Hi, people keep asking us for an old-style clockwork steam engine for 0 gauge track: boiler, chimney, dome, cab, wound with a key. A child of six or more should be able to run it, indoors. Plan on 8,000 a year at a works cost of about €70. We're metal toy makers. Tooling that pays back is fine, but only a handful of people put bodies together and finish them by hand, so go easy on their time.

It runs on our 32 mm track, whose tightest curve is 300 mm radius. Wheels follow NMRA S-4.3: 27.56 to 27.77 mm back to back, flanges 1.55 to 1.65 mm thick and at most 2.41 mm deep, wheels at least 6.99 mm wide. Standing on a table, the engine has to stay within 160 mm long, 60 wide and 105 high, and weigh no more than 350 g. Our wagons couple up behind with a loop of 1.5 mm wire, 12 mm wide inside, which lies about 28 mm above the rail. Children also tow these things on a string, so give them somewhere in front to tie one; allow for 5 N.

Winding should take no more than 0.25 N m at the key. I want at least 6 m from one winding, and that includes going round and round on the tightest circle. Keep it below 1 m/s or it'll end up on the floor. A finger should stop it and set it off again with 10 N or less, and it has to stay put when fully wound. Whatever the child pulls to do that must not come off under 90 N. No lead anywhere. When the works wear out, we want to change them with a screwdriver and leave the paint alone.

**Design reasoning**

**What one winding has to do**

The key may take 0.25 N m, and 6 m of travel must come out of it. The hard case is the 300 mm circle, where I estimate about 5 N mm of drag at the driven axle on dry rails. The other cases are a full winding held still, a child's tug on the control, and a light engine that speeds up as soon as it has torque to spare.

**Wheels and gearing**

The track settles the wheel edges: 27.7 mm back to back, flanges 1.6 thick and 2.3 deep. The wheels are 9.2 wide, against a minimum of 6.99. The driven pair stands in front with a 29.4 mm tread; a 20.2 mm pair carries the cab, 47 mm behind.

A spring that fits (below) gives about 6.9 turns. Through a step-up of 15, the large wheels cover 6.9 × 15 × 92.4 mm = 9.6 m before the last, weak turns are taken off. Driving the small pair would give only 6.6 m.

One gear pair of 5 : 1 would be cheaper, but needs 88 mm wheels for the same travel. That lifts the axle and body 29 mm, to about 122 mm, past the 105 allowed. So there are two pairs, 75 : 15 and 45 : 15. A step-up of 10 leaves 6.4 m, too little once the weak turns go. A step-up of 20 leaves 10 N mm at the axle before losses, against 13 at 15, and the curve needs 5.

**A spring that a child can wind**

The mainspring is tempered strip, 10 × 0.3 mm and about 1.2 m long. I estimate 0.2 N m when its coils close. The stress is 6 × 198 / (10 × 0.3²) = 1,320 MPa, in strip of 1,800 MPa.

More power would help on the curve, but there is no room for it in this frame. Strip of 0.35 mm is 1.6 times as stiff and, even with a sixth fewer turns, would ask about 0.26 N m at the key. Strip 12 mm wide doesn't fit the 11.3 mm between great wheel and frame plate. A longer strip makes a larger coil, and this one is already about 39 mm across when run down, close to the pillars and the second shaft.

The great wheel turns freely on the winding arbor. A ratchet on the arbor drives it through a hardened click, so the key can wind while the wheels stand still.

**Keeping it below 1 m/s**

Fully wound, I expect about 9.5 N mm at the axle after losses. Even on the tight circle that leaves 4.5 N mm, or 0.3 N at the rail. On 0.3 kg this gives 1 m/s², so the engine passes 1 m/s within about half a metre.

A fan is the simple governor, but one that fits a 20 mm space takes a few milliwatts at most, and the spare power at 1 m/s is 4.5 N mm × 68 rad/s = 0.3 W. I use friction instead. A shaft geared 45 : 12 from the driving axle carries two brass weights on 0.1 mm spring leaves, which swing out and rub inside a fixed steel cup.

**Stopping by hand**

A catch between the spokes would hold without friction, but it could let the wheel turn up to 60° before it caught, and would stop the train with a blow. Two shoes on the driving wheels' flanges stop it gently.

A ball behind the cab pushes a rod forward, 3.4 mm to move the lever and up to 0.6 mm more to take up play. The rod tips a lever on a cross-shaft, and both shoes swing back against the flanges. A crank on that shaft snaps past a leaf spring, which holds the brake on or off. I estimate 65 N mm on the shoes; at 21.9 mm from the pivot that is 3 N. A full winding pulls 13.2 / 17 = 0.78 N at the flange, so a friction of 0.26 holds it, before counting gear losses in its favour.

The ball is soldered on. A press fit on a blanked and tumbled tang would vary from tight to loose. The soldered lap is 5.6 × 3.8 = 21 mm², so 90 N puts 4 MPa on it.

**A motor that comes out in one piece**

Bearings in the soldered body would move with every joint. Instead, two 1.2 mm brass plates on four riveted pillars carry every shaft. They stand 24 mm apart over their outer faces, inside the wheels, and the hubs leave 0.15 mm a side. Both plates come from one die, to save cost; the price is that pillar holes are sunk on both faces.

The motor slides up between the boiler's skirts and is held by three M2.5 screws. The rear screw is on the left only: on the right its tip would reach 8.4 mm from the middle, where the coils extend to 10.2. The lever's fork is open at the top, so it drops off the rod when the motor comes out.

**The body: folded tin**

A cast zinc body would save handwork. But boiler, cab, roof and floor have about 17,000 mm² of surface: 48 g in tinplate, 114 g in zinc 1 mm thick. That would take an engine of about 300 g past 350.

So the body is tinned low-carbon sheet, 0.3 mm for boiler, panels, chimney and dome, 0.5 for the floor and 0.4 for the rest. Boiler and skirts are one sheet, which saves two long seams. The boiler bands are flat wire soldered on, because rolling would flatten a pressed bead. The floor's rear edge bends up into a hook 6 mm wide for the wagons' loop, and a wire loop in the front beam takes the string.

**Tools that pay at 8,000**

- Sheet pieces come from blanking and progressive dies, with saddle curves and the body's holes cut in the flat. Smokebox front, dome cap and governor cup are then drawn.
- Wheels and key are die-cast zinc, which asks for draft.
- Axles, spindles and pillars are cold-headed. One axle pattern serves both pairs of wheels, and one spindle both inner shafts.
- Gears are hobbed, the wheels in stacks.
- Arbor, sleeve and buffers are turned.
- Screws, washers, the spring's hook pin and its eye rivet are bought.

**Order of assembly**

1. Build the winding arbor, the gear shafts, the governor and the cross-shaft with its crank. Solder the cup to the right plate.
2. Stand everything in the left plate, close with the right one and rivet the pillars.
3. Press on the wheels; drive shoe and lever on to the cross-shaft's flats and rivet them. Test the motor.
4. Solder the 21 body pieces in a jig with lead-free solder, wash and enamel.
5. Thread the stop rod in from the front, solder on the ball and touch up the enamel.
6. Put the motor in from below and fit the screws.

**Check against the brief**

- **Size:** met as drawn; 145 × 53.5 × 92.5 mm. That leaves 15 mm in length, 6.5 in width and 12.5 in height should the larger frame called for below need a larger body, to be checked once it is laid out.
- **Mass:** met by estimate as drawn, about 302 g with enamel and solder. That leaves 48 g for the longer mainspring and larger frame called for below, to be checked once they are laid out.
- **Wheels:** met as drawn; 27.7, 1.6, 2.3 and 9.2 mm. The cast flange has only 0.05 mm to spare either way in thickness, and the back-to-back 0.07 mm upward, so both need gauging in production. The 300 mm curve isn't shown: the flanges leave 32 − 30.9 = 1.1 mm of play, and whether the 47 mm wheelbase turns within it has to be drawn out.
- **Wagon loop:** met; the hook rises from 27 to 33 mm above the rail.
- **String, 5 N:** to be tested. With all of it on one of the loop's wires, the beam sees about 110 MPa beside the slot. A pull upward or to the side also twists the beam's soldered joint with the skirts.
- **Key torque:** not shown. The spring asks about 0.2 N m of the 0.25, but coil friction and the strip's thickness tolerance come on top and have to be measured.
- **6 m a winding:** missed on the tightest circle, where I expect about 3.8 m on dry rails. On the straight I expect about 8 m. Wagons shorten both. Before release the engine needs a mainspring of the same strip, well over 6 / 3.8 = 1.6 times as long because it also adds weight, and a frame and gears laid out to clear the larger coil. The model doesn't have these changes yet: it still shows the shorter spring and the frame and gears laid out for it.
- **Below 1 m/s:** to be tested. I expect 0.7 m/s, and 0.9 if oil gets into the cup, so the cup stays dry.
- **10 N at the control:** missed for a finger alone. I expect about 7.5 N, still to be tested, but the engine weighs only 3 N and rolls away unless the other hand holds it. The control has to press downward between the axles instead, where it can't tip the engine, unless the buyer allows a second hand, which is still to be asked.
- **Staying put when wound:** to be tested. It relies on flanges free of oil. If the shoes slip, the leaf spring has to press harder.
- **90 N pull:** to be tested. The ball's joint has plenty in hand, as tin solder shears above 20 MPa; the thin cab front that stops the rod is the doubtful piece. Its bending round the slot has to be worked out and, if it yields, a backing plate added.
- **No lead:** met by the choice of unleaded metals, solder and enamel for the pieces made here. The bought ones still have to be specified unleaded.
- **Child of six:** open. The sheet's edges have no hems and the gears are open from below; both need checking to EN 71-1.
- **Changing the works:** met with three screws, with the brake off so that the lever clears the front beam. The frame is riveted, so a broken spring means a whole new motor.
- **Cost:** not costed, which has to be done before tools are ordered. The shared plate, axle and spindle patterns and the cast wheels serve it; the 21 soldered body pieces work against it and take the most handwork.

design.py (build123d, millimetres) builds the pieces and their assembly, and ends with product, the parts list, where each made piece names the folder of its shop programs. Its other words: bodies: what moves as one, the first standing still; joins: how the copies of a body hold; joints: a tree, each at 0 in the pose drawn; stops: copies that meet at the end of a range; loops: pins that close a linkage; couples: gears, screws, belts and cables; followers: pushed along until they touch; rolls: how it runs on the floor; springs: their two ends; order: each copy with the way it comes from, and how far; show: about six seconds of the product at work; along: threaded on before the wire is fixed; beside: lies by the product; bends: pressed aside as the other moves; yearly: how many are made in a year; spec: the ratings, loads, sizes and flows of such a product. Part 1 of 2:

FILE: design.py
"""Clockwork tinplate locomotive, 0 gauge. It stands on its flanges and runs toward +x; its right side is -y."""
import math

from build123d import *


# Wheels: back to back, flange and width to NMRA S-4.3, deep flanges for 32 mm track
BACK_TO_BACK, FLANGE_T, FLANGE_DEPTH, WHEEL_W = 27.7, 1.6, 2.3, 9.2
DRIVER_X, DRIVER_R, TRAILER_R, WHEELBASE = 1, 17, 12.4, 47
TREAD_CONE, RIM_LAND, DISH = 0.7, 0.9, 5
HUB_R, HUB_BACK, HUB_DRAFT, WHEEL_BORE = 2.8, 1.7, 0.2, 2.5
DRIVER_SPOKES, SPOKE_BACK, SPOKE_FRONT, GAP_BACK_R, GAP_FRONT_R = 6, 4.6, 3, 10.8, 12.7
TRAILER_HOLES, TRAILER_HOLE_AT, TRAILER_HOLE_BACK, TRAILER_HOLE_FRONT = 4, 5.7, 1.4, 2.1

# Boiler; heights count from the floor
TIN, THICK_TIN, TIN_BEND, SOLDER_GAP, SEAM = 0.3, 0.4, 0.4, 0.03, 0.1  # the thicker tin is for flat and for drawn pieces
BOILER_R, BOILER_Z, BOILER_REAR, BOILER_FRONT = 16, 47, -45, 46.6
SKIRT_Y, SKIRT_BEND, SKIRT_END, SKIRT_LOW, SKIRT_HIGH = 12.4, 1, 45, 20.5, 28.5
SKIRT_STEP, ARBOR_SLOT, ARBOR_SLOT_TOP, ARBOR_SLOT_LEAD = (16, 21), 7, 35.5, 2
VENT_D = 2  # under dome and chimney
BAND_W, BAND_T, BAND_EDGE = 3, 0.6, 0.25
BAND_XS, BAND_ARC, FRONT_BAND_ARC = (-43.5, -24, 19.5), 244, 224
PANEL_X, PANEL_L, PANEL_ARC, PANEL_TILT = -4, 16, 22, 14
DOME_X, DOME_R, DOME_TOP = -2.3, 9.3, 76
CHIMNEY_X, CHIMNEY_FOOT, CHIMNEY_FOOT_R, CHIMNEY_L, CHIMNEY_TAPER, CHIMNEY_LIP, CHIMNEY_SEAM = 32.7, 63.2, 5.2, 28.5, 3, 0.7, -45
TAB_W, TAB_L, TAB_SLOT = 3.6, 1.6, (4.2, 1)  # the chimney's two tabs
SCREW_D, SCREW_L, SCREW_HOLE, SCREW_HEAD_D, SCREW_HEAD_H = 2.5, 4, 2.9, 4.5, 1.8
FRONT_SCREW = (16.5, 33.8)
REAR_SCREW = (-36, 33.8)  # left side only

# Cab
FLOOR_Z, FLOOR_REAR, FLOOR_FRONT, FLOOR_Y, FLOOR_T = 29.5, -71.5, -30, 24.5, 0.5
VALANCE, VALANCE_ANGLE, VALANCE_CUT = 2.6, 55, 2.5
LUG_W, LUG_OUT = 6, 1.8
LUG_UP, LUG_ANGLE, LUG_CORNER = 5.5, 100, 2  # the hook that rises from the lug
FLOOR_SEAM = 0.15  # filled with solder, so that the jig's spacer sets the skirts to the motor
CAB_L, CAB_Y = 24, 20
WINDOW_W, WINDOW_POST, SILL_Z, WINDOW_TOP = 17.5, 2.5, 47.5, 77.5
PORT_D, PORT_Y, PORT_Z = 8, 10.5, 71.5
ROOF_R, ROOF_Z, ROOF_REAR, ROOF_L, ROOF_ARC = 66, 87.3, -87, 47, 46
WIRE_D, STAY_BEND, CURL_R, CURL_X = 1.5, 7, 3.3, -79.5

# Front beam
WING_L, WING_W, WING_SLOPE, WING_ROOT = 12, 16.5, 51, 27  # the root lies so many degrees below the boiler's axis
BUFFER_Y, BUFFER_Z, BUFFER_L, BUFFER_R, SHANK_R = 15.5, 33, 12.5, 5.6, 3
BEAM_TOP, SPIGOT_D, SPIGOT_L = 35.5, 3, 1.5
LOOP_Y, LOOP_Z, LOOP_L, LOOP_CORNER, LOOP_RISE = 7, 30, 8, 3, 18  # it ends short of the buffers' faces
LOOP_FOOT, LOOP_BEND, LOOP_SLOT, LOOP_SLOT_OUT = 2, 1.5, (2.6, 1.8), 0.3

# Gear train: 75 : 15 and 45 : 15 to the axle, 45 : 12 on to the governor
MODULE, SHIFT, BACKLASH = 0.5, 0.3, 0.06
GREAT_TEETH, GEAR_TEETH, PINION_TEETH, GOVERNOR_TEETH = 75, 45, 15, 12
PLATE_T, PINION_L, GEAR_BORE, GREAT_BORE = 1.2, 5, 3, 6
GEAR_CROSSINGS, GREAT_CROSSINGS = (4.6, [(6, 72 * k) for k in range(5)]), (8, [(11.7, angle) for angle in (127, 250, 300, 350)])  # across; radius and angle
GREAT_SPAN, GEAR_SPAN = MODULE * (GREAT_TEETH + PINION_TEETH) / 2, MODULE * (GEAR_TEETH + PINION_TEETH) / 2
GOVERNOR_SPAN = MODULE * (GEAR_TEETH + GOVERNOR_TEETH) / 2
SECOND_RISE, ARBOR_FALL, GOVERNOR_RISE = 84, 3, 18


def around(r, angle, about=(0, 0)):
    return about[0] + r * math.cos(math.radians(angle)), about[1] + r * math.sin(math.radians(angle))


def bearing(a, b):
    return math.degrees(math.atan2(b[1] - a[1], b[0] - a[0]))


# Shafts, as (x, z)
DRIVE, TRAIL, PIVOT = (DRIVER_X, DRIVER_R), (DRIVER_X - WHEELBASE, TRAILER_R), (28, 25)
SECOND, GOVERNOR = around(GEAR_SPAN, SECOND_RISE, DRIVE), around(GOVERNOR_SPAN, GOVERNOR_RISE, DRIVE)
ARBOR = around(GREAT_SPAN, 180 + ARBOR_FALL, SECOND)

# Motor frame
SKIRT_PLAY = 0.1  # a side, so that the motor slides in and out
PLATE_OUT = SKIRT_Y - TIN - SKIRT_PLAY
PLATE_IN = PLATE_OUT - PLATE_T
RUN, PRESS, END_PLAY = 0.08, 0.08, 0.15  # taken off, or added to, the shaft; end play a side
SHOULDER = PLATE_IN - END_PLAY
AXLE_HOLE, ARBOR_HOLE, SPINDLE_HOLE, PILLAR_HOLE, PILLAR_SINK = 3, 4, 2, 2.5, 3.3
PILLAR_D, SHAFT_D, PLATE_CORNER = 4, 2.9, 2
ANCHOR = (-41, 18.5)
PILLARS = [ANCHOR, (-39, 43.5), (21.5, 38.5), (25, 14)]
PLATE_OUTLINE = [(-50.5, 8.4), (-43, 8.4), (-39, 9.8), (26.6, 9.8), (32.3, 22), (32.3, 28),
                 (20.5, 49), (4.5, 49), (-1, 37), (-31, 37), (-36, 47), (-42.5, 47), (-42.5, 27), (-50.5, 19)]
PLATE_WINDOWS = [[(-14.5, 24), (-11.5, 13.5), (-4, 13.5), (-4, 22), (1, 26), (-3, 33), (-14.5, 33)],
                 [(-39, 24), (-25, 22), (-25, 33), (-30, 33), (-33, 29.5), (-39, 29.5)], [(3, 36), (13, 36), (18, 41.5), (6, 41.5)]]

# Places across the motor, from the middle toward the right side
SPRING_AT, GREAT_AT, SECOND_PINION_AT, AXLE_PINION_AT, GOVERNOR_PINION_AT, ARM_AT = 0.2, -1.7, -5.3, -8.2, -10.2, 4.8
SIDE_GAP = 0.1
CLICK_AT = GREAT_AT - SIDE_GAP - PLATE_T
AXLE_SEAT = (AXLE_PINION_AT - PLATE_T, AXLE_PINION_AT + PINION_L)
SPINDLE_SEAT = (GOVERNOR_PINION_AT, SECOND_PINION_AT + PINION_L)

# Winding work
SQUARE, SQUARE_L, ARBOR_TIP = 3, 4, 22.5  # the square takes a 3 mm clock key
DRUM_D, RATCHET_FLATS, SLEEVE_D = 8, 4.6, 7
HOOK_D, HOOK_L, HOOK_HEAD, HOOK_PROUD, HOOK_SINK, HOOK_DEPTH = 2, 6, (3.7, 1.1), 0.7, 2.8, 6  # ISO 8747
SPRING_T, SPRING_W, SPRING_HALF_TURNS, SPRING_HOLE, SPRING_HOLE_PAST = 0.3, 10, 33, 3.9, 0.55
COIL_OVER_HOOK, COIL_STEP, COIL_SPREAD = 0.6, 0.35, 1.02  # the radius grows at each half turn: first, next, and by this factor
EYE_CLOSE, EYE_BEND, LAP_L, LAP_GAP, LAP_RIVET, LAP_HEAD = 45, 2, 5, 0.05, 2, (3.5, 1.2)  # the spring's riveted eye
RATCHET_TEETH, RATCHET_TIP, RATCHET_ROOT, RATCHET_RAKE = 12, 7.2, 5.2, 2.5  # the undercut face draws the click in
CLICK_PIVOT, CLICK_R, CLICK_HOLE, RIVET_HOLE, RIVET_SINK, RIVET_HEAD = (8.2, 7.2), 3.1, 2.5, 1.6, 2.4, 4
CLICK_NOSE = [(-7.7, 0.9), (-8.15, -1.95), (-4, -0.5)]  # from its pivot
CLICK_WIRE, CLICK_WIRE_BEND, CLICK_WIRE_FOOT = 0.5, 1, (-10.5, -5)
CLICK_STUD = (CLICK_WIRE_FOOT[0] - (CLICK_WIRE + CLICK_HOLE - RUN) / 2, 0)
KEY_D, KEY_L, KEY_BOW_R, KEY_BOW_T, KEY_SOCKET = 6.4, 24, 6.5, 2.2, 5
KEY_PLACE = (5, 44)

# Governor
ARM_T, ARM_W, ARM_WRAP, ARM_RUN, ARM_BOW, ARM_REACH, ARM_LAP = 0.1, 4, 160, 3, (3.6, -125), 4.2, 35
WEIGHT_D, WEIGHT_L = 7, 10
CUP_R, CUP_DEPTH, CUP_BEND, CUP_HOLE = 10.5, 11.5, 1, 6

# Brake
SHOE_Y, SHOE_EYE, TOE, TOE_R = 14, 3.8, (-8.4, -20.2), 1.1
SHOE_THROAT, SHOE_BACK = [(-1.7, -7.5), (-5.7, -12.5)], [(-1.2, -14), (1.7, -6.5)]  # from the pivot, like the toe
BRAKE_BODY_D, BRAKE_END_D, BRAKE_FLATS = 4.5, 2.6, 2  # the shaft's flats are a drive fit in shoe and lever
CRANK_R, CRANK_Y, CRANK_BEND, CRANK_HOLES, CRANK_PAST = 15, 4.5, 2, (1.6, 2.2), 4.3  # with the brake off it stands so many degrees past the detent's nose
DETENT_T, DETENT_BEND, DETENT_TAIL, DETENT_KINK, DETENT_ARM, DETENT_SLOPE, DETENT_FLANKS = 0.25, 1, 13, 20, 11.5, 35, (1.5, 3)
TENON_W, TENON_L, TENON_XS, TENON_HOLE = 1.9, 1.2, (1, 10.5), 2  # the detent's, along its tail
WASHER_T, BRAKE_HEAD_D, BRAKE_HEAD_H = 0.5, 3.4, 1.4
ROD_Y, ROD_Z, ROD_T, ROD_H, ROD_TANG, ROD_STEP_X = 17.3, 42.5, 1.2, 2.6, 1.6, -74.5
ROD_STOP_H, ROD_BEND, ROD_HOOK, ROD_PLAY = 4.6, 1.8, 3.2, 0.4
BALL_D, BALL_X = 7.5, -80
BALL_SOCKET, BALL_SOCKET_R, BALL_SOCKET_DEPTH = (ROD_TANG + 0.2, ROD_T + 0.2), 0.2, 3.8  # it leaves room for solder all round the tang
GUIDE_X, GUIDE_WIRE, GUIDE_R = -66, 1, 3
GUIDE_HOLE, GUIDE_PROUD, GUIDE_PLAY = 1.1, 0.5, 0.3
LEVER_W, JOGGLE, JOGGLE_FROM, JOGGLE_ANGLE = 3.6, 5.8, 5, 50
FORK = [(LEVER_W / 2, -5), (3.5, -3), (3.5, 7), (1.7, 7), (0.9, 5.2), (0.9, -1.8)]  # one prong, from the rod's hook

# Worked out from the sizes above
KNEE_ANGLE = math.degrees(math.acos((SKIRT_Y + SKIRT_BEND) / (BOILER_R + SKIRT_BEND)))
KNEE_Z = around(BOILER_R + SKIRT_BEND, -KNEE_ANGLE, (0, BOILER_Z))[1]
BEAM_X = SKIRT_END + THICK_TIN
ROOF_UNDER = ROOF_R - THICK_TIN
ROOF_AXIS = ROOF_Z - ROOF_R
STAY_X, STAY_Y = BOILER_REAR - CAB_L + WIRE_D / 2, CAB_Y - THICK_TIN - WIRE_D / 2
STAY_TOP = ROOF_AXIS + math.sqrt((ROOF_UNDER - WIRE_D / 2) ** 2 - STAY_Y**2)
WING_TOP = around(BOILER_R, -WING_ROOT, (0, BOILER_Z))
WING_FOOT = around(WING_W, -WING_SLOPE, WING_TOP)
LEVER_L = ROD_Z - PIVOT[1]
TOE_ARM, PIVOT_SPAN = math.hypot(*TOE), math.dist(PIVOT, DRIVE)
TOE_ON_FLANGE = math.degrees(math.acos((TOE_ARM**2 + PIVOT_SPAN**2 - (DRIVER_R + TOE_R) ** 2) / (2 * TOE_ARM * PIVOT_SPAN)))
BRAKE_ANGLE = bearing((0, 0), TOE) - bearing(PIVOT, DRIVE) - TOE_ON_FLANGE
ROD_STROKE = LEVER_L * math.tan(math.radians(BRAKE_ANGLE))
COIL_R = (DRUM_D + SPRING_T) / 2 + 0.025
COIL_STEPS = [COIL_OVER_HOOK, *[COIL_STEP * COIL_SPREAD**k for k in range(SPRING_HALF_TURNS - 2)]]
COIL_OUT = COIL_R + 2 * sum(COIL_STEPS[1::2])
EYE_R = (PILLAR_D + SPRING_T) / 2 + 0.05
SPRING_TAIL = math.sqrt(math.dist(ARBOR, ANCHOR) ** 2 - (COIL_OUT - EYE_R) ** 2)
ARBOR_TURN = bearing(ARBOR, ANCHOR) - bearing((0, 0), (EYE_R - COIL_OUT, SPRING_TAIL))
EYE_RETURN = (2 * EYE_R - (EYE_R + EYE_BEND) * (1 - math.cos(math.radians(EYE_CLOSE))) - SPRING_T - LAP_GAP) / math.sin(math.radians(EYE_CLOSE))
LAP_FROM_EYE = (EYE_R + EYE_BEND) * math.sin(math.radians(EYE_CLOSE)) + EYE_RETURN * math.cos(math.radians(EYE_CLOSE)) + LAP_L / 2
LAP_PLACE, LAP_GRIP = (-COIL_OUT - SPRING_T / 2, SPRING_TAIL - LAP_FROM_EYE), 2 * SPRING_T + LAP_GAP
ARM_HUB = (SHAFT_D + ARM_T) / 2 + SOLDER_GAP
JOGGLE_R = 2 * PLATE_T
JOGGLE_RAMP = (JOGGLE - 2 * JOGGLE_R * (1 - math.cos(math.radians(JOGGLE_ANGLE)))) / math.sin(math.radians(JOGGLE_ANGLE))
TIN_MID, FLOOR_MID, ROD_MID = TIN_BEND + THICK_TIN / 2, TIN_BEND + FLOOR_T / 2, ROD_BEND + ROD_T / 2
TANG_END = BALL_X + BALL_D / 2 - BALL_SOCKET_DEPTH
DETENT_MID, DETENT_W = DETENT_BEND + DETENT_T / 2, 2 * (PLATE_IN - END_PLAY)
CRANK_TURN, CRANK_ASIDE = 90 - DETENT_KINK + CRANK_PAST, around(CRANK_R, CRANK_PAST)
NOSE = around(CRANK_ASIDE[0] + math.sqrt((DETENT_BEND + DETENT_T + WIRE_D / 2) ** 2 - CRANK_ASIDE[1] ** 2), 90 - DETENT_KINK, PIVOT)

# Centre lines of wire, strip and drawn shells: a number runs straight, (radius, degrees) bends to the left
STAY_PATH = [STAY_TOP - FLOOR_Z - STAY_BEND, (STAY_BEND, 90), STAY_X - STAY_BEND - CURL_X, (CURL_R, 180), (CURL_R - 0.3, 125)]
LOOP_BOW = [(LOOP_CORNER, 90), 2 * (LOOP_Y - LOOP_CORNER), (LOOP_CORNER, 90)]
LOOP_PATH = [LOOP_FOOT, (LOOP_BEND, -90), LOOP_L, *LOOP_BOW, LOOP_L, (LOOP_BEND, -90), LOOP_FOOT]
GUIDE_LEG = CAB_Y + GUIDE_PROUD - (ROD_Y - ROD_T / 2) - math.sqrt((GUIDE_R - GUIDE_WIRE / 2 - GUIDE_PLAY) ** 2 - ROD_H**2 / 4)
GUIDE_PATH = [GUIDE_LEG, (GUIDE_R, 180), GUIDE_LEG]
COIL_PATH = [(COIL_R, -90), (COIL_R, -180), *[(COIL_R + sum(COIL_STEPS[:k]), -180) for k in range(1, SPRING_HALF_TURNS)]]
SPRING_PATH = [*COIL_PATH, SPRING_TAIL, (EYE_R, -180), (EYE_R, -EYE_CLOSE), EYE_RETURN, (EYE_BEND, EYE_CLOSE), LAP_L]
ARM_PATH = [(ARM_HUB, -ARM_WRAP), ARM_RUN, ARM_BOW, ARM_REACH, ((WEIGHT_D + ARM_T) / 2 + SOLDER_GAP, -ARM_LAP)]
CRANK_LEG = CRANK_R + BRAKE_BODY_D / 2 - CRANK_BEND
CRANK_PATH = [CRANK_LEG, (CRANK_BEND, 90), 2 * (CRANK_Y - CRANK_BEND), (CRANK_BEND, 90), CRANK_LEG]
DETENT_PATH = [DETENT_TAIL, (DETENT_MID, -DETENT_KINK), DETENT_ARM, (DETENT_MID, -DETENT_SLOPE), DETENT_FLANKS[0], (DETENT_MID, 2 * DETENT_SLOPE), DETENT_FLANKS[1]]
CUP_PATH = [CUP_R - THICK_TIN / 2 - CUP_BEND, (CUP_BEND, 90), CUP_DEPTH - THICK_TIN / 2 - CUP_BEND]
CLICK_WIRE_PATH = [4.8, (8, -90), 5]
CLICK_WIRE_LEG = PLATE_T * 1.5 + SIDE_GAP - CLICK_WIRE_BEND
CHIMNEY_PATH = [CHIMNEY_L, (CHIMNEY_LIP, CHIMNEY_TAPER - 90)]
TAB_PATH = [0.2, (TIN_BEND + TIN / 2, 90 + CHIMNEY_TAPER), TAB_L]
CAP_CROWN, CAP_BEAD, CAP_NECK = -24, [(2, -44), 0.3, (1.2, 38), 0.9, (1, -60), 0.5], [(0.6, -45), (0.6, 45), 1.8]
FRONT_CROWN, FRONT_RIM = -15, [(1.2, -75), 1.3]

BASE = (Align.CENTER, Align.CENTER, Align.MIN)


def centre_line(start, heading, steps):
    with BuildLine() as line:
        at, way = Vector(start), Vector(around(1, heading))
        for step in steps:
            edge = JernArc(at, way, *step) if isinstance(step, tuple) else Line(at, at + way * step)
            at, way = edge @ 1, edge % 1
    return line.wire()


def crowned(inside_r, crown, rim):
    """A lid's centre line: a crown of so many degrees, as wide as lets the rim slip over inside_r."""
    span = inside_r + SOLDER_GAP + THICK_TIN / 2 - (centre_line((0, 0), crown, rim) @ 1).X
    return [(span / math.sin(math.radians(-crown)), crown), *rim]


CAP_PATH, FRONT_PATH = crowned(DOME_R, CAP_CROWN, CAP_BEAD + CAP_NECK), crowned(BOILER_R, FRONT_CROWN, FRONT_RIM)
CAP_DEPTH, FRONT_DEPTH = (-(centre_line((0, 0), 0, path) @ 1).Y for path in (CAP_PATH, FRONT_PATH))
ARM_START = (around(ARM_HUB, 180 + ARM_WRAP), 90 + ARM_WRAP)


def last_centre(start, heading, steps):
    """The centre of the bend that ends a path."""
    end = centre_line(start, heading, steps) @ 1
    turned_to = heading + sum(step[1] for step in steps if isinstance(step, tuple))
    return around(steps[-1][0], turned_to + math.copysign(90, steps[-1][1]), (end.X, end.Y))


WEIGHT_PLACE = last_centre(*ARM_START, ARM_PATH)
DETENT = tuple(a - b for a, b in zip(NOSE, last_centre((0, 0), 0, DETENT_PATH[:-1])))
TENON_SEAT = math.sqrt(TENON_HOLE**2 - TENON_W**2) / 2 - DETENT_T / 2  # the crank's push seats the rear tenons low and the front ones high
TENON_HOLES = [(DETENT[0] + x, DETENT[1] + way * TENON_SEAT) for x, way in zip(TENON_XS, (1, -1))]


def strip(start, heading, steps, thickness=TIN):
    """The section of a bent sheet."""
    with BuildSketch() as section:
        trace(centre_line(start, heading, steps), thickness)
    return section.sketch


def bent_wire(line, d):
    with BuildPart() as part:
        with BuildSketch(Plane(line @ 0, z_dir=line % 0)):
            Circle(d / 2)
        sweep(path=line)
    return part.part


def turned(profile):
    """A round piece from its (radius, z) corners."""
    with BuildPart() as part:
        with BuildSketch(Plane.XZ):
            Polygon(*profile, align=None)
        revolve(axis=Axis.Z)
    return part.part


def drawn_shell(start, heading, steps, thickness=THICK_TIN):
    with BuildPart() as part:
        with BuildSketch(Plane.XZ):
            add(strip(start, heading, steps, thickness))
        revolve(axis=Axis.Z)
    return part.part


def rounded(corners, radius):
    with BuildSketch() as shape:
        Polygon(*corners, align=None)
        fillet(shape.vertices(), radius)
    return shape.sketch


def double_d(d, flats):
    with BuildSketch() as shape:
        Circle(d / 2)
        Rectangle(d, flats, mode=Mode.INTERSECT)
    return shape.sketch


# ---- Body: tinplate, soldered and enamelled

def skirt_edge():
    """The lower edge of a skirt from rear to front, as (x, z)."""
    a, b, lead = ARBOR[0] - ARBOR_SLOT / 2, ARBOR[0] + ARBOR_SLOT / 2, ARBOR_SLOT_LEAD
    return [(BOILER_REAR, SKIRT_LOW), (a - lead, SKIRT_LOW), (a, SKIRT_LOW + lead), (a, ARBOR_SLOT_TOP), (b, ARBOR_SLOT_TOP), (b, SKIRT_LOW + lead),
            (b + lead, SKIRT_LOW), (SKIRT_STEP[0], SKIRT_LOW), (SKIRT_STEP[1], SKIRT_HIGH), (SKIRT_END, SKIRT_HIGH)]

def tab_slots():
    return [(CHIMNEY_X + way * (CHIMNEY_FOOT_R - TIN / 2), 0) for way in (-1, 1)]

def make_boiler():
    leg, knee = KNEE_Z - SKIRT_LOW, (SKIRT_BEND + TIN / 2, -KNEE_ANGLE)
    with BuildPart() as part:
        with BuildSketch(Plane.YZ.offset(BOILER_REAR)):
            add(strip((SKIRT_Y - TIN / 2, SKIRT_LOW), 90, [leg, knee, (BOILER_R - TIN / 2, 180 + 2 * KNEE_ANGLE), knee, leg]))
        extrude(amount=BOILER_FRONT - BOILER_REAR)
        with BuildSketch(Plane.XZ):  # skirts, and the step that leaves the barrel free for the smokebox front
            Polygon(*skirt_edge(), (SKIRT_END, WING_TOP[1]), (BOILER_FRONT, WING_TOP[1]), (BOILER_FRONT, ROOF_Z), (BOILER_REAR, ROOF_Z), align=None)
            with Locations(FRONT_SCREW):
                Circle(SCREW_HOLE / 2, mode=Mode.SUBTRACT)
        extrude(amount=CAB_Y, both=True, mode=Mode.INTERSECT)
        with BuildSketch(Plane.XZ), Locations(REAR_SCREW):
            Circle(SCREW_HOLE / 2)
        extrude(amount=-CAB_Y, mode=Mode.SUBTRACT)
        with Locations((DOME_X, 0, BOILER_Z), (CHIMNEY_X, 0, BOILER_Z)):
            Cylinder(VENT_D / 2, 2 * BOILER_R, align=BASE, mode=Mode.SUBTRACT)
        with BuildSketch(Plane.XY.offset(BOILER_Z)), Locations(*tab_slots()):
            SlotOverall(*TAB_SLOT, rotation=90)
        extrude(amount=2 * BOILER_R, mode=Mode.SUBTRACT)
    return part.part


def make_band(arc=BAND_ARC):
    # A strip soldered on, as the rolls would flatten an embossed bead
    with BuildPart() as part:
        with BuildSketch(Plane.XZ.rotated((0, 0, -arc / 2))), Locations((BOILER_R + BAND_T / 2, 0)):
            RectangleRounded(BAND_T, BAND_W, BAND_EDGE)
        revolve(axis=Axis.Z, revolution_arc=arc)
    return part.part


def make_front_band():
    return make_band(FRONT_BAND_ARC)


def make_panel():
    # The raised side panel, soldered on like the bands
    r = BOILER_R + TIN / 2
    with BuildPart() as part:
        with BuildSketch():
            add(strip(around(r, -PANEL_ARC / 2), 90 - PANEL_ARC / 2, [(r, PANEL_ARC)]))
        extrude(amount=PANEL_L)
    return part.part


def make_smokebox_front():
    return drawn_shell((0, 0), 0, FRONT_PATH)


def chimney(path, tab_path):
    """A wrapped cone that saddles the boiler, with a tab in front and one behind."""
    heel = around(-3, 90 - CHIMNEY_TAPER, (CHIMNEY_FOOT_R, 0))
    with BuildPart() as tabs:
        add(drawn_shell((CHIMNEY_FOOT_R, 0), -90 - CHIMNEY_TAPER, tab_path, TIN))
        Box(4 * CHIMNEY_FOOT_R, TAB_W, CHIMNEY_L, mode=Mode.INTERSECT)
    with BuildPart() as part:
        add(drawn_shell(heel, 90 - CHIMNEY_TAPER, [path[0] + 3, *path[1:]], TIN))
        with Locations((0, 0, BOILER_Z - CHIMNEY_FOOT)):
            Cylinder(BOILER_R, 2 * BOILER_R, rotation=(0, 90, 0), mode=Mode.SUBTRACT)
        add(tabs.part)
        Box(BOILER_R, SEAM, 3 * CHIMNEY_L, rotation=(0, 0, CHIMNEY_SEAM), align=(Align.MIN, Align.CENTER, Align.CENTER), mode=Mode.SUBTRACT)
    return part.part


def make_chimney():
    """The lip is flared after wrapping; the tabs are clenched inside the boiler before the foot is soldered."""
    return chimney(CHIMNEY_PATH, TAB_PATH)


def make_dome():
    """Its origin lies on the boiler's axis."""
    with BuildPart() as part:
        with BuildSketch():
            Circle(DOME_R)
            Circle(DOME_R - TIN, mode=Mode.SUBTRACT)
            Rectangle(2 * DOME_R, SEAM, align=(Align.MAX, Align.CENTER), mode=Mode.SUBTRACT)
        extrude(amount=DOME_TOP - BOILER_Z)
        Cylinder(BOILER_R, 2 * BOILER_R, rotation=(0, 90, 0), mode=Mode.SUBTRACT)
    return part.part


def make_dome_cap():
    """Its rim is necked in under a bead."""
    return drawn_shell((0, 0), 0, CAP_PATH)


def side_window():
    with BuildSketch() as shape:
        Rectangle(WINDOW_W, WINDOW_TOP - SILL_Z, align=(Align.CENTER, Align.MIN))
        fillet(shape.vertices().group_by(Axis.Y)[-1], WINDOW_W / 2 - 0.25)
        fillet(shape.vertices().group_by(Axis.Y)[0], THICK_TIN)
    return shape.sketch


def make_cab():
    """x = 0 is the outer face of its front."""
    side, half = CAB_L - THICK_TIN - TIN_BEND, CAB_Y - THICK_TIN - TIN_BEND
    with BuildPart() as part:
        with BuildSketch(Plane.XY.offset(FLOOR_Z)):
            add(strip((-CAB_L, THICK_TIN / 2 - CAB_Y), 0, [side, (TIN_MID, 90), 2 * half, (TIN_MID, 90), side], THICK_TIN))
        extrude(amount=ROOF_Z - FLOOR_Z)
        with BuildSketch(Plane.YZ):
            with Locations((0, ROOF_AXIS)):
                Circle(ROOF_UNDER)
            with Locations((-PORT_Y, PORT_Z), (PORT_Y, PORT_Z)):
                Circle(PORT_D / 2, mode=Mode.SUBTRACT)
        extrude(amount=-CAB_L, mode=Mode.INTERSECT)
        with BuildSketch(Plane.YZ), Locations((ROD_Y, ROD_Z)):  # the stop rod's slot
            RectangleRounded(ROD_T + ROD_PLAY, ROD_H + ROD_PLAY, THICK_TIN / 2)
        extrude(amount=-THICK_TIN, mode=Mode.SUBTRACT)
        with BuildSketch(Plane.XZ), Locations((GUIDE_X - BOILER_REAR, ROD_Z)), GridLocations(0, 2 * GUIDE_R, 1, 2):  # for the rod guide's legs
            Circle(GUIDE_HOLE / 2)
        extrude(amount=-CAB_Y, mode=Mode.SUBTRACT)
        with BuildSketch(Plane.XZ), Locations((WINDOW_POST + WINDOW_W / 2 - CAB_L, SILL_Z)):
            add(side_window())
        extrude(amount=CAB_Y, both=True, mode=Mode.SUBTRACT)
    return part.part


def make_roof():
    r = ROOF_R - THICK_TIN / 2
    with BuildPart() as part:
        with BuildSketch(Plane.YZ):
            add(strip(around(r, 90 - ROOF_ARC / 2, (0, -ROOF_R)), 180 - ROOF_ARC / 2, [(r, ROOF_ARC)], THICK_TIN))
        extrude(amount=ROOF_L)
    return part.part


def make_stay():
    return bent_wire(centre_line((0, 0), 90, STAY_PATH), WIRE_D)


def make_floor():
    """Its origin lies on top, in the middle of the rear edge."""
    length = FLOOR_FRONT - FLOOR_REAR
    with BuildPart() as part:
        with BuildSketch(Plane.YZ):
            add(strip((0, -FLOOR_T / 2), 0, [FLOOR_Y, (FLOOR_MID, -VALANCE_ANGLE), VALANCE], FLOOR_T))
        extrude(amount=length)
        chamfer(part.edges().group_by(Axis.X)[-1].sort_by(Axis.Z)[0], VALANCE_CUT)
        mirror(about=Plane.XZ)
        with Locations((BOILER_REAR - FLOOR_REAR, 0)):  # the opening for skirts and motor
            Box(length, 2 * (SKIRT_Y + FLOOR_SEAM), 4 * FLOOR_T, align=(Align.MIN, Align.CENTER, Align.CENTER), mode=Mode.SUBTRACT)
        with BuildSketch(Plane.XZ):  # hook for the tender's loop
            add(strip((0, -FLOOR_T / 2), 180, [LUG_OUT, (FLOOR_MID, -LUG_ANGLE), LUG_UP], FLOOR_T))
        extrude(amount=LUG_W / 2, both=True)
        fillet(part.edges().sort_by(Axis.Z)[-4:].sort_by(SortBy.LENGTH)[:2], LUG_CORNER)
    return part.part


def beam_corners():
    """The left half of the beam's face from its lower corner upward, as (y, z)."""
    return [WING_FOOT, WING_TOP, (SKIRT_Y + THICK_TIN, BEAM_TOP)]


def make_beam():
    """x = 0 is its front face."""
    slope = Plane((0, *WING_TOP), x_dir=(1, 0, 0), z_dir=(0, *around(1, -WING_SLOPE)))
    with BuildPart() as part:
        with BuildSketch(slope):
            add(strip((-THICK_TIN / 2, 0), -90, [(TIN_MID, -90), WING_L], THICK_TIN))
        extrude(amount=WING_W)
        mirror(about=Plane.XZ)
        with BuildSketch(Plane.YZ):
            Polygon(*beam_corners(), *[(-y, z) for y, z in reversed(beam_corners())], align=None)
            with Locations((-BUFFER_Y, BUFFER_Z), (BUFFER_Y, BUFFER_Z)):
                Circle(SPIGOT_D / 2, mode=Mode.SUBTRACT)
            with Locations((-LOOP_Y - LOOP_SLOT_OUT, LOOP_Z), (LOOP_Y + LOOP_SLOT_OUT, LOOP_Z)):
                SlotOverall(*LOOP_SLOT, mode=Mode.SUBTRACT)
        extrude(amount=-THICK_TIN)
    return part.part


def make_buffer():
    spigot, neck, rim = SPIGOT_D / 2 - 0.05, BUFFER_L - 4, BUFFER_L - 1.8
    with BuildPart() as part:
        with BuildSketch(Plane.XZ) as section:
            with BuildLine():
                Polyline((0, BUFFER_L), (0, -SPIGOT_L), (spigot, -SPIGOT_L), (spigot, 0), (SHANK_R, 0), (SHANK_R, neck), (BUFFER_R, neck + 0.5), (BUFFER_R, rim))
                TangentArc((0, BUFFER_L), (BUFFER_R, rim), tangent=(1, 0))
            make_face()
            fillet(section.vertices().group_by(Axis.X)[-1], 0.9)
            fillet(section.vertices().sort_by_distance((SHANK_R, neck))[0], 1.2)
        revolve(axis=Axis.Z)
    return part.part


def make_coupling():
    """Its feet are clenched behind the beam, and soldered."""
    return bent_wire(centre_line((0, -LOOP_Y - LOOP_BEND - LOOP_FOOT), 90, LOOP_PATH), WIRE_D)


def make_rod_guide():
    return bent_wire(centre_line((0, -GUIDE_R), 0, GUIDE_PATH), GUIDE_WIRE)


def make_screw():
    """ISO 1207 cheese head."""
    with BuildPart() as part:
        Cylinder(SCREW_HEAD_D / 2, SCREW_HEAD_H, align=BASE)
        fillet(part.edges().sort_by(Axis.Z)[-1], 0.5)
        with Locations((0, 0, SCREW_HEAD_H)):
            Box(SCREW_HEAD_D, 0.6, 1.4, mode=Mode.SUBTRACT)
        with Locations((0, 0, -SCREW_L)):
            Cylinder(SCREW_D / 2, SCREW_L, align=BASE)
    return part.part


# ---- Wheels: die-cast zinc; z = 0 is the back of the flange

def wheel_blank(r):
    tread = r - FLANGE_DEPTH
    face, hub = tread - TREAD_CONE, HUB_R + HUB_DRAFT
    flange = [(r - FLANGE_T / 2, FLANGE_T), (r, FLANGE_T / 2), (r - FLANGE_T / 2, 0)]
    with BuildPart() as part:
        with BuildSketch(Plane.XZ) as section:
            with BuildLine():
                Polyline(flange[2], (hub, 0), (HUB_R, -HUB_BACK), (WHEEL_BORE / 2, -HUB_BACK), (WHEEL_BORE / 2, WHEEL_W), (HUB_R - HUB_DRAFT, WHEEL_W),
                         (hub, WHEEL_W - DISH), (face - RIM_LAND, WHEEL_W), (face, WHEEL_W), (tread, FLANGE_T), flange[0])
                ThreePointArc(*flange)
            make_face()
            for corner in ((tread, FLANGE_T), (hub, WHEEL_W - DISH), (hub, 0)):
                fillet(section.vertices().sort_by_distance(corner)[0], 0.6)
        revolve(axis=Axis.Z)
    return part.part


def spoke_gap(spoke, rim):
    """The opening between two of the driver's spokes."""
    half = 180 / DRIVER_SPOKES
    tip = (spoke / 2 / math.sin(math.radians(half)), 0)
    side = math.sqrt(rim**2 - spoke**2 / 4) - spoke / 2 / math.tan(math.radians(half))
    with BuildSketch() as shape:
        with BuildLine():
            Polyline(around(side, half, tip), tip, around(side, -half, tip))
            ThreePointArc(around(side, -half, tip), (rim, 0), around(side, half, tip))
        make_face()
        fillet(shape.vertices(), 1)
    return shape.sketch


def make_driving_wheel():
    with BuildPart() as gap:
        with BuildSketch():
            add(spoke_gap(SPOKE_BACK, GAP_BACK_R))
        with BuildSketch(Plane.XY.offset(WHEEL_W)):
            add(spoke_gap(SPOKE_FRONT, GAP_FRONT_R))
        loft()
    with BuildPart() as part:
        add(wheel_blank(DRIVER_R))
        with PolarLocations(0, DRIVER_SPOKES):
            add(gap.part, mode=Mode.SUBTRACT)
    return part.part


def make_trailing_wheel():
    with BuildPart() as part:
        add(wheel_blank(TRAILER_R))
        with PolarLocations(TRAILER_HOLE_AT, TRAILER_HOLES):
            Cone(TRAILER_HOLE_BACK, TRAILER_HOLE_FRONT, WHEEL_W, align=BASE, mode=Mode.SUBTRACT)
    return part.part


def axle_profile():
    """Wheel seats and the seat in the middle are knurled."""
    end, shoulder = BACK_TO_BACK / 2 + WHEEL_W + 0.2, BACK_TO_BACK / 2 - HUB_BACK
    wheel, body, seat = (WHEEL_BORE + PRESS) / 2, SHAFT_D / 2, (GEAR_BORE + PRESS) / 2
    half = lambda way, at: [(0, way * end), (wheel - 0.3, way * end), (wheel, way * (end - 0.4)), (wheel, way * shoulder), (body, way * shoulder), (body, at + way * 0.4), (seat, at)]
    return half(-1, AXLE_SEAT[0]) + half(1, AXLE_SEAT[1])[::-1]


def make_axle():
    return turned(axle_profile())


# ---- Motor

def make_plate():
    """Both plates are alike, so the pillar holes are sunk on both faces."""
    with BuildPart() as part:
        with BuildSketch():
            add(rounded(PLATE_OUTLINE, PLATE_CORNER))
            for corners in PLATE_WINDOWS:
                add(rounded(corners, PLATE_CORNER), mode=Mode.SUBTRACT)
            for d, places in plate_holes():
                with Locations(*places):
                    Circle(d / 2, mode=Mode.SUBTRACT)
        extrude(amount=PLATE_T)
        chamfer(part.edges().filter_by(GeomType.CIRCLE).filter_by(lambda e: any(math.dist(tuple(e.arc_center)[:2], p) < 0.01 for p in PILLARS)), (PILLAR_SINK - PILLAR_HOLE) / 2)
    return part.part


def plate_holes():
    return [(AXLE_HOLE, [DRIVE, TRAIL, PIVOT]), (ARBOR_HOLE, [ARBOR]), (SPINDLE_HOLE, [SECOND, GOVERNOR]), (PILLAR_HOLE, PILLARS), (TENON_HOLE, TENON_HOLES),
            (SCREW_D, [FRONT_SCREW, REAR_SCREW])]


def make_pillar():
    """Riveted flush, so that the motor slides in between the skirts."""
    tenon = (PILLAR_HOLE - RUN) / 2
    half = [(PILLAR_D / 2, PLATE_IN), (tenon, PLATE_IN), (tenon, PLATE_OUT - PILLAR_SINK / 2 + tenon), (PILLAR_SINK / 2, PLATE_OUT), (0, PLATE_OUT)]
    return turned([(r, -z) for r, z in reversed(half)] + half)


def toothed(teeth, shift, bore, width, crossings=(0, [])):
    """An involute spur gear, 20 degrees, with a tooth on +x."""
    pitch, pressure = MODULE * teeth / 2, math.radians(20)
    base, root, tip = pitch * math.cos(pressure), pitch - MODULE * (1.25 - shift), pitch + MODULE * (1 + shift)
    involute = lambda r: math.tan(a := math.acos(min(base / r, 1))) - a
    thickness = MODULE * (math.pi / 2 + 2 * shift * math.tan(pressure)) - BACKLASH
    half = lambda r: math.degrees(thickness / 2 / pitch + involute(pitch) - involute(r))
    flank = [around(r, half(r)) for r in (root + (tip - root) * k / 5 for k in range(6))]
    with BuildSketch() as tooth:
        with BuildLine():
            Polyline(flank[0], (root - MODULE, 0), (flank[0][0], -flank[0][1]))
            Spline(*flank)
            Spline(*[(x, -y) for x, y in flank])
            Line(flank[-1], (flank[-1][0], -flank[-1][1]))
        make_face()
    with BuildPart() as part:
        with BuildSketch():
            Circle(root)
            with PolarLocations(0, teeth):
                add(tooth.sketch)
            Circle(bore / 2, mode=Mode.SUBTRACT)
            for place in crossings[1]:
                with Locations(around(*place)):
                    Circle(crossings[0] / 2, mode=Mode.SUBTRACT)
        extrude(amount=width)
    return part.part


def make_pinion():
    return toothed(PINION_TEETH, SHIFT, GEAR_BORE, PINION_L)


def make_governor_pinion():
    return toothed(GOVERNOR_TEETH, SHIFT, GEAR_BORE, PINION_L)


def make_gear():
    return toothed(GEAR_TEETH, -SHIFT, GEAR_BORE, PLATE_T, GEAR_CROSSINGS)


def make_great_wheel():
    with BuildPart() as part:
        add(toothed(GREAT_TEETH, -SHIFT, GREAT_BORE, PLATE_T, GREAT_CROSSINGS))
        with Locations(Plane.XY.offset(PLATE_T)), Locations(CLICK_PIVOT, CLICK_STUD):
            CounterSinkHole(RIVET_HOLE / 2, RIVET_SINK / 2, counter_sink_angle=90)
        with Locations(CLICK_WIRE_FOOT):
            Hole(CLICK_WIRE / 2 + 0.05)
    return part.part


def spindle_profile():
    """The seat is knurled."""
    end, pivot, body, seat = PLATE_OUT - END_PLAY - 0.05, (SPINDLE_HOLE - RUN) / 2, SHAFT_D / 2, (GEAR_BORE + PRESS) / 2
    half = lambda way, at: [(0, way * end), (pivot - 0.15, way * end), (pivot, way * (end - 0.15)), (pivot, way * SHOULDER), (body, way * SHOULDER), (body, at + way * 0.4), (seat, at)]
    return half(-1, SPINDLE_SEAT[0]) + half(1, SPINDLE_SEAT[1])[::-1]


def make_spindle():
    return turned(spindle_profile())


def arbor_profile():
    """The wheel's seat ends inside the ratchet, so that the sleeve, on its knurl, clamps the ratchet against the ends of the flats."""
    pivot, tight, seat, drum = (ARBOR_HOLE - RUN) / 2, (ARBOR_HOLE + PRESS) / 2, (GREAT_BORE - RUN) / 2, DRUM_D / 2
    step, web = CLICK_AT + SIDE_GAP, GREAT_AT + PLATE_T + SIDE_GAP
    return [(0, -PLATE_OUT), (pivot - 0.3, -PLATE_OUT), (pivot, 0.3 - PLATE_OUT), (pivot, 0.5 - SHOULDER), (tight, 1 - SHOULDER), (tight, step), (seat, step), (seat, web), (drum, web),
            (drum, SHOULDER), (pivot, SHOULDER), (pivot, ARBOR_TIP - 0.5), (pivot - 0.5, ARBOR_TIP), (0, ARBOR_TIP)]

def make_arbor():
    with BuildPart() as part:
        add(turned(arbor_profile()))
        with BuildSketch(Plane.XY.offset(ARBOR_TIP)):
            Circle(DRUM_D / 2)
            Rectangle(SQUARE, SQUARE, mode=Mode.SUBTRACT)
        extrude(amount=-SQUARE_L, mode=Mode.SUBTRACT)
        with BuildSketch(Plane.XY.offset(CLICK_AT)):  # flats for the ratchet
            Circle(DRUM_D / 2)
            Rectangle(DRUM_D, RATCHET_FLATS - 0.1, mode=Mode.SUBTRACT)
        extrude(amount=PLATE_T, mode=Mode.SUBTRACT)
        with Locations(Plane((DRUM_D / 2, 0, SPRING_AT + SPRING_W / 2), z_dir=(1, 0, 0))):  # the hook's head stops in the sink
            CounterSinkHole(HOOK_D / 2, HOOK_SINK / 2, HOOK_DEPTH, counter_sink_angle=90)
    return part.part


def make_sleeve():
    """Pressed on, it clamps the ratchet, which leaves the great wheel just free against the drum."""
    with BuildPart() as part:
        Cylinder(SLEEVE_D / 2, CLICK_AT + SHOULDER, align=BASE)
        Hole(ARBOR_HOLE / 2)
    return part.part


def make_hook():
    """A countersunk grooved pin. Its head stands proud and overhangs the spring, whichever way the arbor is turned."""
    return turned([(0, 0), (HOOK_HEAD[0] / 2, 0), (HOOK_D / 2, -HOOK_HEAD[1]), (HOOK_D / 2, -HOOK_L), (0, -HOOK_L)])


def make_mainspring():
    """It lies run down, its first coil gripping the drum. The coils close after 6.9 turns, at 0.2 N m and 1320 MPa."""
    with BuildPart() as part:
        with BuildSketch():
            add(strip((0, COIL_R), 0, SPRING_PATH, SPRING_T))
        extrude(amount=SPRING_W)
        with BuildSketch(Plane.YZ), Locations((-SPRING_HOLE_PAST, SPRING_W / 2)):
            Circle(SPRING_HOLE / 2)
        extrude(amount=COIL_R + SPRING_T / 2 + 0.02, mode=Mode.SUBTRACT)
        with BuildSketch(Plane.YZ.offset(LAP_PLACE[0])), Locations((LAP_PLACE[1], SPRING_W / 2)):
            Circle(LAP_RIVET / 2 + 0.05)
        extrude(amount=LAP_GRIP, mode=Mode.SUBTRACT)
    return part.part


def make_eye_rivet():
    """A round-head rivet, as set."""
    r, h = LAP_HEAD[0] / 2, LAP_HEAD[1]
    with BuildPart() as part:
        with BuildSketch(Plane.XZ):
            with BuildLine():
                TangentArc((0, h), (r, 0), tangent=(1, 0))
                Polyline((r, 0), (LAP_RIVET / 2, 0), (LAP_RIVET / 2, -LAP_GRIP), (r, -LAP_GRIP))
                TangentArc((0, -LAP_GRIP - h), (r, -LAP_GRIP), tangent=(1, 0))
                Line((0, -LAP_GRIP - h), (0, h))
            make_face()
        revolve(axis=Axis.Z)
    return part.part


def ratchet_outline():
    return rounded([around(r, k * 360 / RATCHET_TEETH - rake) for k in range(RATCHET_TEETH) for r, rake in ((RATCHET_ROOT, 0), (RATCHET_TIP, RATCHET_RAKE))], 0.25)


def make_ratchet():
    with BuildPart() as part:
        with BuildSketch():
            add(ratchet_outline())
            add(double_d(GREAT_BORE, RATCHET_FLATS), mode=Mode.SUBTRACT)
        extrude(amount=PLATE_T)
    return part.part


def make_click():
    with BuildPart() as part:
        with BuildSketch() as shape:
            with BuildLine():
                Polyline(around(CLICK_R, 100), *CLICK_NOSE, around(CLICK_R, 235))
                ThreePointArc(around(CLICK_R, 235), (CLICK_R, 0), around(CLICK_R, 100))
            make_face()
            fillet(shape.vertices().sort_by(Axis.X)[:2], 0.3)
            Circle(CLICK_HOLE / 2, mode=Mode.SUBTRACT)
        extrude(amount=PLATE_T)
    return part.part


def rivet_profile():
    """Head and shoulder; z = 0 is the great wheel's face."""
    shank, tenon, under = (CLICK_HOLE - RUN) / 2, (RIVET_HOLE - RUN) / 2, -PLATE_T - 2 * SIDE_GAP
    return [(0, under - 0.6), (RIVET_HEAD / 2 - 0.2, under - 0.6), (RIVET_HEAD / 2, under - 0.4), (RIVET_HEAD / 2, under), (shank, under), (shank, 0), (tenon, 0)]


def make_rivet():
    """Riveted flush, as the mainspring's coils sweep that face."""
    tenon = rivet_profile()[-1][0]
    return turned(rivet_profile() + [(tenon, PLATE_T - RIVET_SINK / 2 + tenon), (RIVET_SINK / 2, PLATE_T), (0, PLATE_T)])


def make_click_spring():
    """Its origin is where the foot, which stands in the great wheel, would cross the plane of the bow."""
    r = CLICK_WIRE_BEND
    with BuildLine() as line:
        Line((0, 0, r + CLICK_WIRE_LEG), (0, 0, r))
        TangentArc((0, 0, r), (0, r, 0), tangent=(0, 0, -1))
        add(centre_line((0, r), 90, CLICK_WIRE_PATH))
    return bent_wire(line.wire(), CLICK_WIRE)


def make_governor_arm():
    """A leaf, soft outward and stiff along the spindle. From 0.4 m/s the weights rub in the cup, which holds a full wind to 0.7 m/s."""
    with BuildPart() as part:
        with BuildSketch():
            add(strip(*ARM_START, ARM_PATH, ARM_T))
        extrude(amount=ARM_W / 2, both=True)
    return part.part


def make_weight():
    with BuildPart() as part:
        Cylinder(WEIGHT_D / 2, WEIGHT_L)
    return part.part


def make_cup():
    """A stepped pin through its hole and the bearing centres it for soldering."""
    with BuildPart() as part:
        add(drawn_shell((0, 0), 0, CUP_PATH))
        Hole(CUP_HOLE / 2)
    return part.part


def key_socket():
    with BuildPart() as part:
        with BuildSketch(Plane.YZ):
            RectangleRounded(SQUARE + 0.35, SQUARE + 0.35, 0.5)
        extrude(amount=KEY_SOCKET, taper=1.5)
    return part.part


def make_key():
    # Its socket fits the arbor's 3 mm square
    with BuildPart() as part:
        with BuildSketch():
            with Locations((KEY_L, 0)):
                SlotOverall(4 * KEY_BOW_R, 2 * KEY_BOW_R, rotation=90)
            with Locations((KEY_L, -KEY_BOW_R), (KEY_L, KEY_BOW_R)):
                Circle(KEY_BOW_R / 2, mode=Mode.SUBTRACT)
        extrude(amount=KEY_BOW_T / 2, both=True)
        with BuildSketch():
            Polygon((0, 0), (KEY_L, 0), (KEY_L - 1, KEY_D / 2 - 1.2), (KEY_SOCKET + 4, KEY_D / 2 - 1.2), (KEY_SOCKET + 1, KEY_D / 2), (0.3, KEY_D / 2), (0, KEY_D / 2 - 0.3), align=None)
        revolve(axis=Axis.X)
        add(key_socket(), mode=Mode.SUBTRACT)
    return part.part


# ---- Brake

def shoe_outline():
    """About its pivot. The toe bears on the driver's flange."""
    with BuildSketch() as shape:
        with BuildLine():
            ThreePointArc(around(SHOE_EYE, -25), (0, SHOE_EYE), around(SHOE_EYE, 225))
            ThreePointArc(around(SHOE_EYE, 225), *SHOE_THROAT)
            Line(SHOE_THROAT[1], around(TOE_R, 150, TOE))
            ThreePointArc(around(TOE_R, 150, TOE), around(TOE_R, 220, TOE), around(TOE_R, 290, TOE))
            ThreePointArc(around(TOE_R, 290, TOE), *SHOE_BACK)
            Line(SHOE_BACK[1], around(SHOE_EYE, -25))
        make_face()
        add(double_d(BRAKE_END_D + 0.1, BRAKE_FLATS), mode=Mode.SUBTRACT)
    return shape.sketch


def make_shoe():
    with BuildPart() as part:
        add(shoe_outline())
        extrude(amount=PLATE_T)
    return part.part


def lever_outline(length):
    """The fork is open at the top: it drops off the rod's hook when the motor is unscrewed. Its flanks stay parallel as high as the hook can lift."""
    prong = [(LEVER_W / 2, BRAKE_END_D), *[(x, length + z) for x, z in FORK]]
    with BuildSketch() as shape:
        add(shoe_outline())
        add(rounded(prong + [(-x, z) for x, z in reversed(prong)], 0.6))
    return shape.sketch


def make_lever():
    # The left shoe, with an arm that is joggled out past the boiler
    joggle = [2 * TOE_ARM + JOGGLE_FROM, (JOGGLE_R, -JOGGLE_ANGLE), JOGGLE_RAMP, (JOGGLE_R, JOGGLE_ANGLE), LEVER_L]
    with BuildPart() as part:
        with BuildSketch(Plane.YZ):
            add(strip((-2 * TOE_ARM, PLATE_T / 2), 0, joggle, PLATE_T))
        extrude(amount=TOE_ARM, both=True)
        add(lever_outline(LEVER_L))
        extrude(amount=2 * JOGGLE, both=True, mode=Mode.INTERSECT)
    return part.part


def brake_shaft_profile(end):
    """end: the (radius, distance) corners beyond each washer."""
    journal = (AXLE_HOLE - RUN) / 2
    half = [(BRAKE_BODY_D / 2, SHOULDER), (journal, SHOULDER), (journal, SHOE_Y), (BRAKE_END_D / 2, SHOE_Y), *end]
    return [(r, -z) for r, z in reversed(half)] + half


def flatted_shaft(end):
    """The flats run from the seats to where the ends begin; one cross hole sets the crank's angle, the wider one takes up the spread of its legs."""
    with BuildPart() as part:
        add(turned(brake_shaft_profile(end)))
        for way, d in zip((1, -1), CRANK_HOLES):
            with BuildSketch(Plane.XY.offset(way * SHOE_Y)):
                Circle(BRAKE_END_D)
                Rectangle(2 * BRAKE_END_D, BRAKE_FLATS + PRESS, mode=Mode.SUBTRACT)
            extrude(amount=way * (end[0][1] - SHOE_Y), mode=Mode.SUBTRACT)
            with Locations(Plane((0, 0, way * CRANK_Y), z_dir=(*around(1, CRANK_TURN), 0))):
                Hole(d / 2)
    return part.part


def make_brake_shaft():
    """It turns freely in the plates. Shoe and lever are driven on to its flats, which time the crank to the toes, and riveted solid against its shoulders."""
    neck = SHOE_Y + PLATE_T + WASHER_T
    return flatted_shaft([(BRAKE_END_D / 2, neck), (BRAKE_HEAD_D / 2, neck), (BRAKE_HEAD_D / 2, neck + BRAKE_HEAD_H / 2), (BRAKE_HEAD_D / 4, neck + BRAKE_HEAD_H), (0, neck + BRAKE_HEAD_H)])


def make_crank():
    return bent_wire(centre_line((-BRAKE_BODY_D / 2, -CRANK_Y), 0, CRANK_PATH), WIRE_D)


def detent_outline(length):
    with BuildSketch() as shape:
        Rectangle(length, DETENT_W, align=(Align.MIN, Align.CENTER))
        with Locations(*[(x, 0) for x in TENON_XS]):
            Rectangle(TENON_W, DETENT_W + 2 * TENON_L)
    return shape.sketch


def make_detent():
    """The crank snaps past its nose. The front flank keeps the shoes pressed on with 65 N mm, the rear one holds them off."""
    with BuildPart() as part:
        with BuildSketch():
            add(strip((0, 0), 0, DETENT_PATH, DETENT_T))
        extrude(amount=DETENT_W, both=True)
        with BuildSketch(Plane.XZ):
            add(detent_outline(3 * DETENT_TAIL))
        extrude(amount=DETENT_TAIL, both=True, mode=Mode.INTERSECT)
    return part.part


def make_washer():
    with BuildPart() as part:
        Cylinder(3, WASHER_T, align=BASE)
        Hole(1.35)
    return part.part


def rod_edge(end):
    """The rod's upper edge from the tang to its front end. The shoulder meets the cab's front when the brake is off."""
    hook = PIVOT[0] - 4
    return [(TANG_END, ROD_TANG / 2), (ROD_STEP_X, ROD_TANG / 2), (ROD_STEP_X, ROD_H / 2), (BOILER_REAR, ROD_H / 2), (BOILER_REAR, ROD_STOP_H / 2),
            (hook - 4, ROD_STOP_H / 2), (hook, ROD_TANG / 2), (end, ROD_TANG / 2)]


def make_stop_rod():
    edge = rod_edge(PIVOT[0] + ROD_T)
    with BuildPart() as part:
        with BuildSketch():
            add(strip((TANG_END, 0), 0, [PIVOT[0] - ROD_MID - TANG_END, (ROD_MID, 90), ROD_HOOK], ROD_T))
        extrude(amount=ROD_STOP_H, both=True)
        with BuildSketch(Plane.XZ):
            Polygon(*[(x, -z) for x, z in edge], *reversed(edge), align=None)
        extrude(amount=2 * ROD_HOOK, both=True, mode=Mode.INTERSECT)
    return part.part


def make_ball():
    """Soldered on the rod's tang, which bottoms in its socket, and enamelled afterwards."""
    with BuildPart() as part:
        Sphere(BALL_D / 2)
        with BuildSketch(Plane.XY.offset(BALL_D / 2)):
            RectangleRounded(*BALL_SOCKET, BALL_SOCKET_R)
        extrude(amount=-BALL_SOCKET_DEPTH, mode=Mode.SUBTRACT)
    return part.part


def across(place, side=0, turn=0):
    """A piece's z points to the right side; place is (x, z), and turn runs anticlockwise as seen from there."""
    return Location((place[0], -side, place[1]), (90, 0, turn))


def leftward(place, side=0, turn=0):
    return Location((place[0], side, place[1]), (-90, 0, turn))


def along(x, y=0, z=BOILER_Z, turn=0):
    """A piece's z points forward, its x upward."""
    return Location((x, y, z), (0, 90, 180 + turn))


def meshed(driver, turn, teeth, pinion, leaves=PINION_TEETH):
    """The turn at which a pinion's teeth lie in its driver's gaps."""
    line = bearing(driver, pinion)
    return line + 180 + (180 - (turn - line) * teeth) / leaves


def on_great(place, side):
    return across(ARBOR, side, ARBOR_TURN) * Pos(*place)


if __name__ == "__main__":
    band, panel, stay, buffer, screw = make_band(), make_panel(), make_stay(), make_buffer(), make_screw()
    plate, pillar, axle, spindle, pinion, gear, rivet = make_plate(), make_pillar(), make_axle(), make_spindle(), make_pinion(), make_gear(), make_rivet()
    driver, trailer, washer, arm, weight = make_driving_wheel(), make_trailing_wheel(), make_washer(), make_governor_arm(), make_weight()
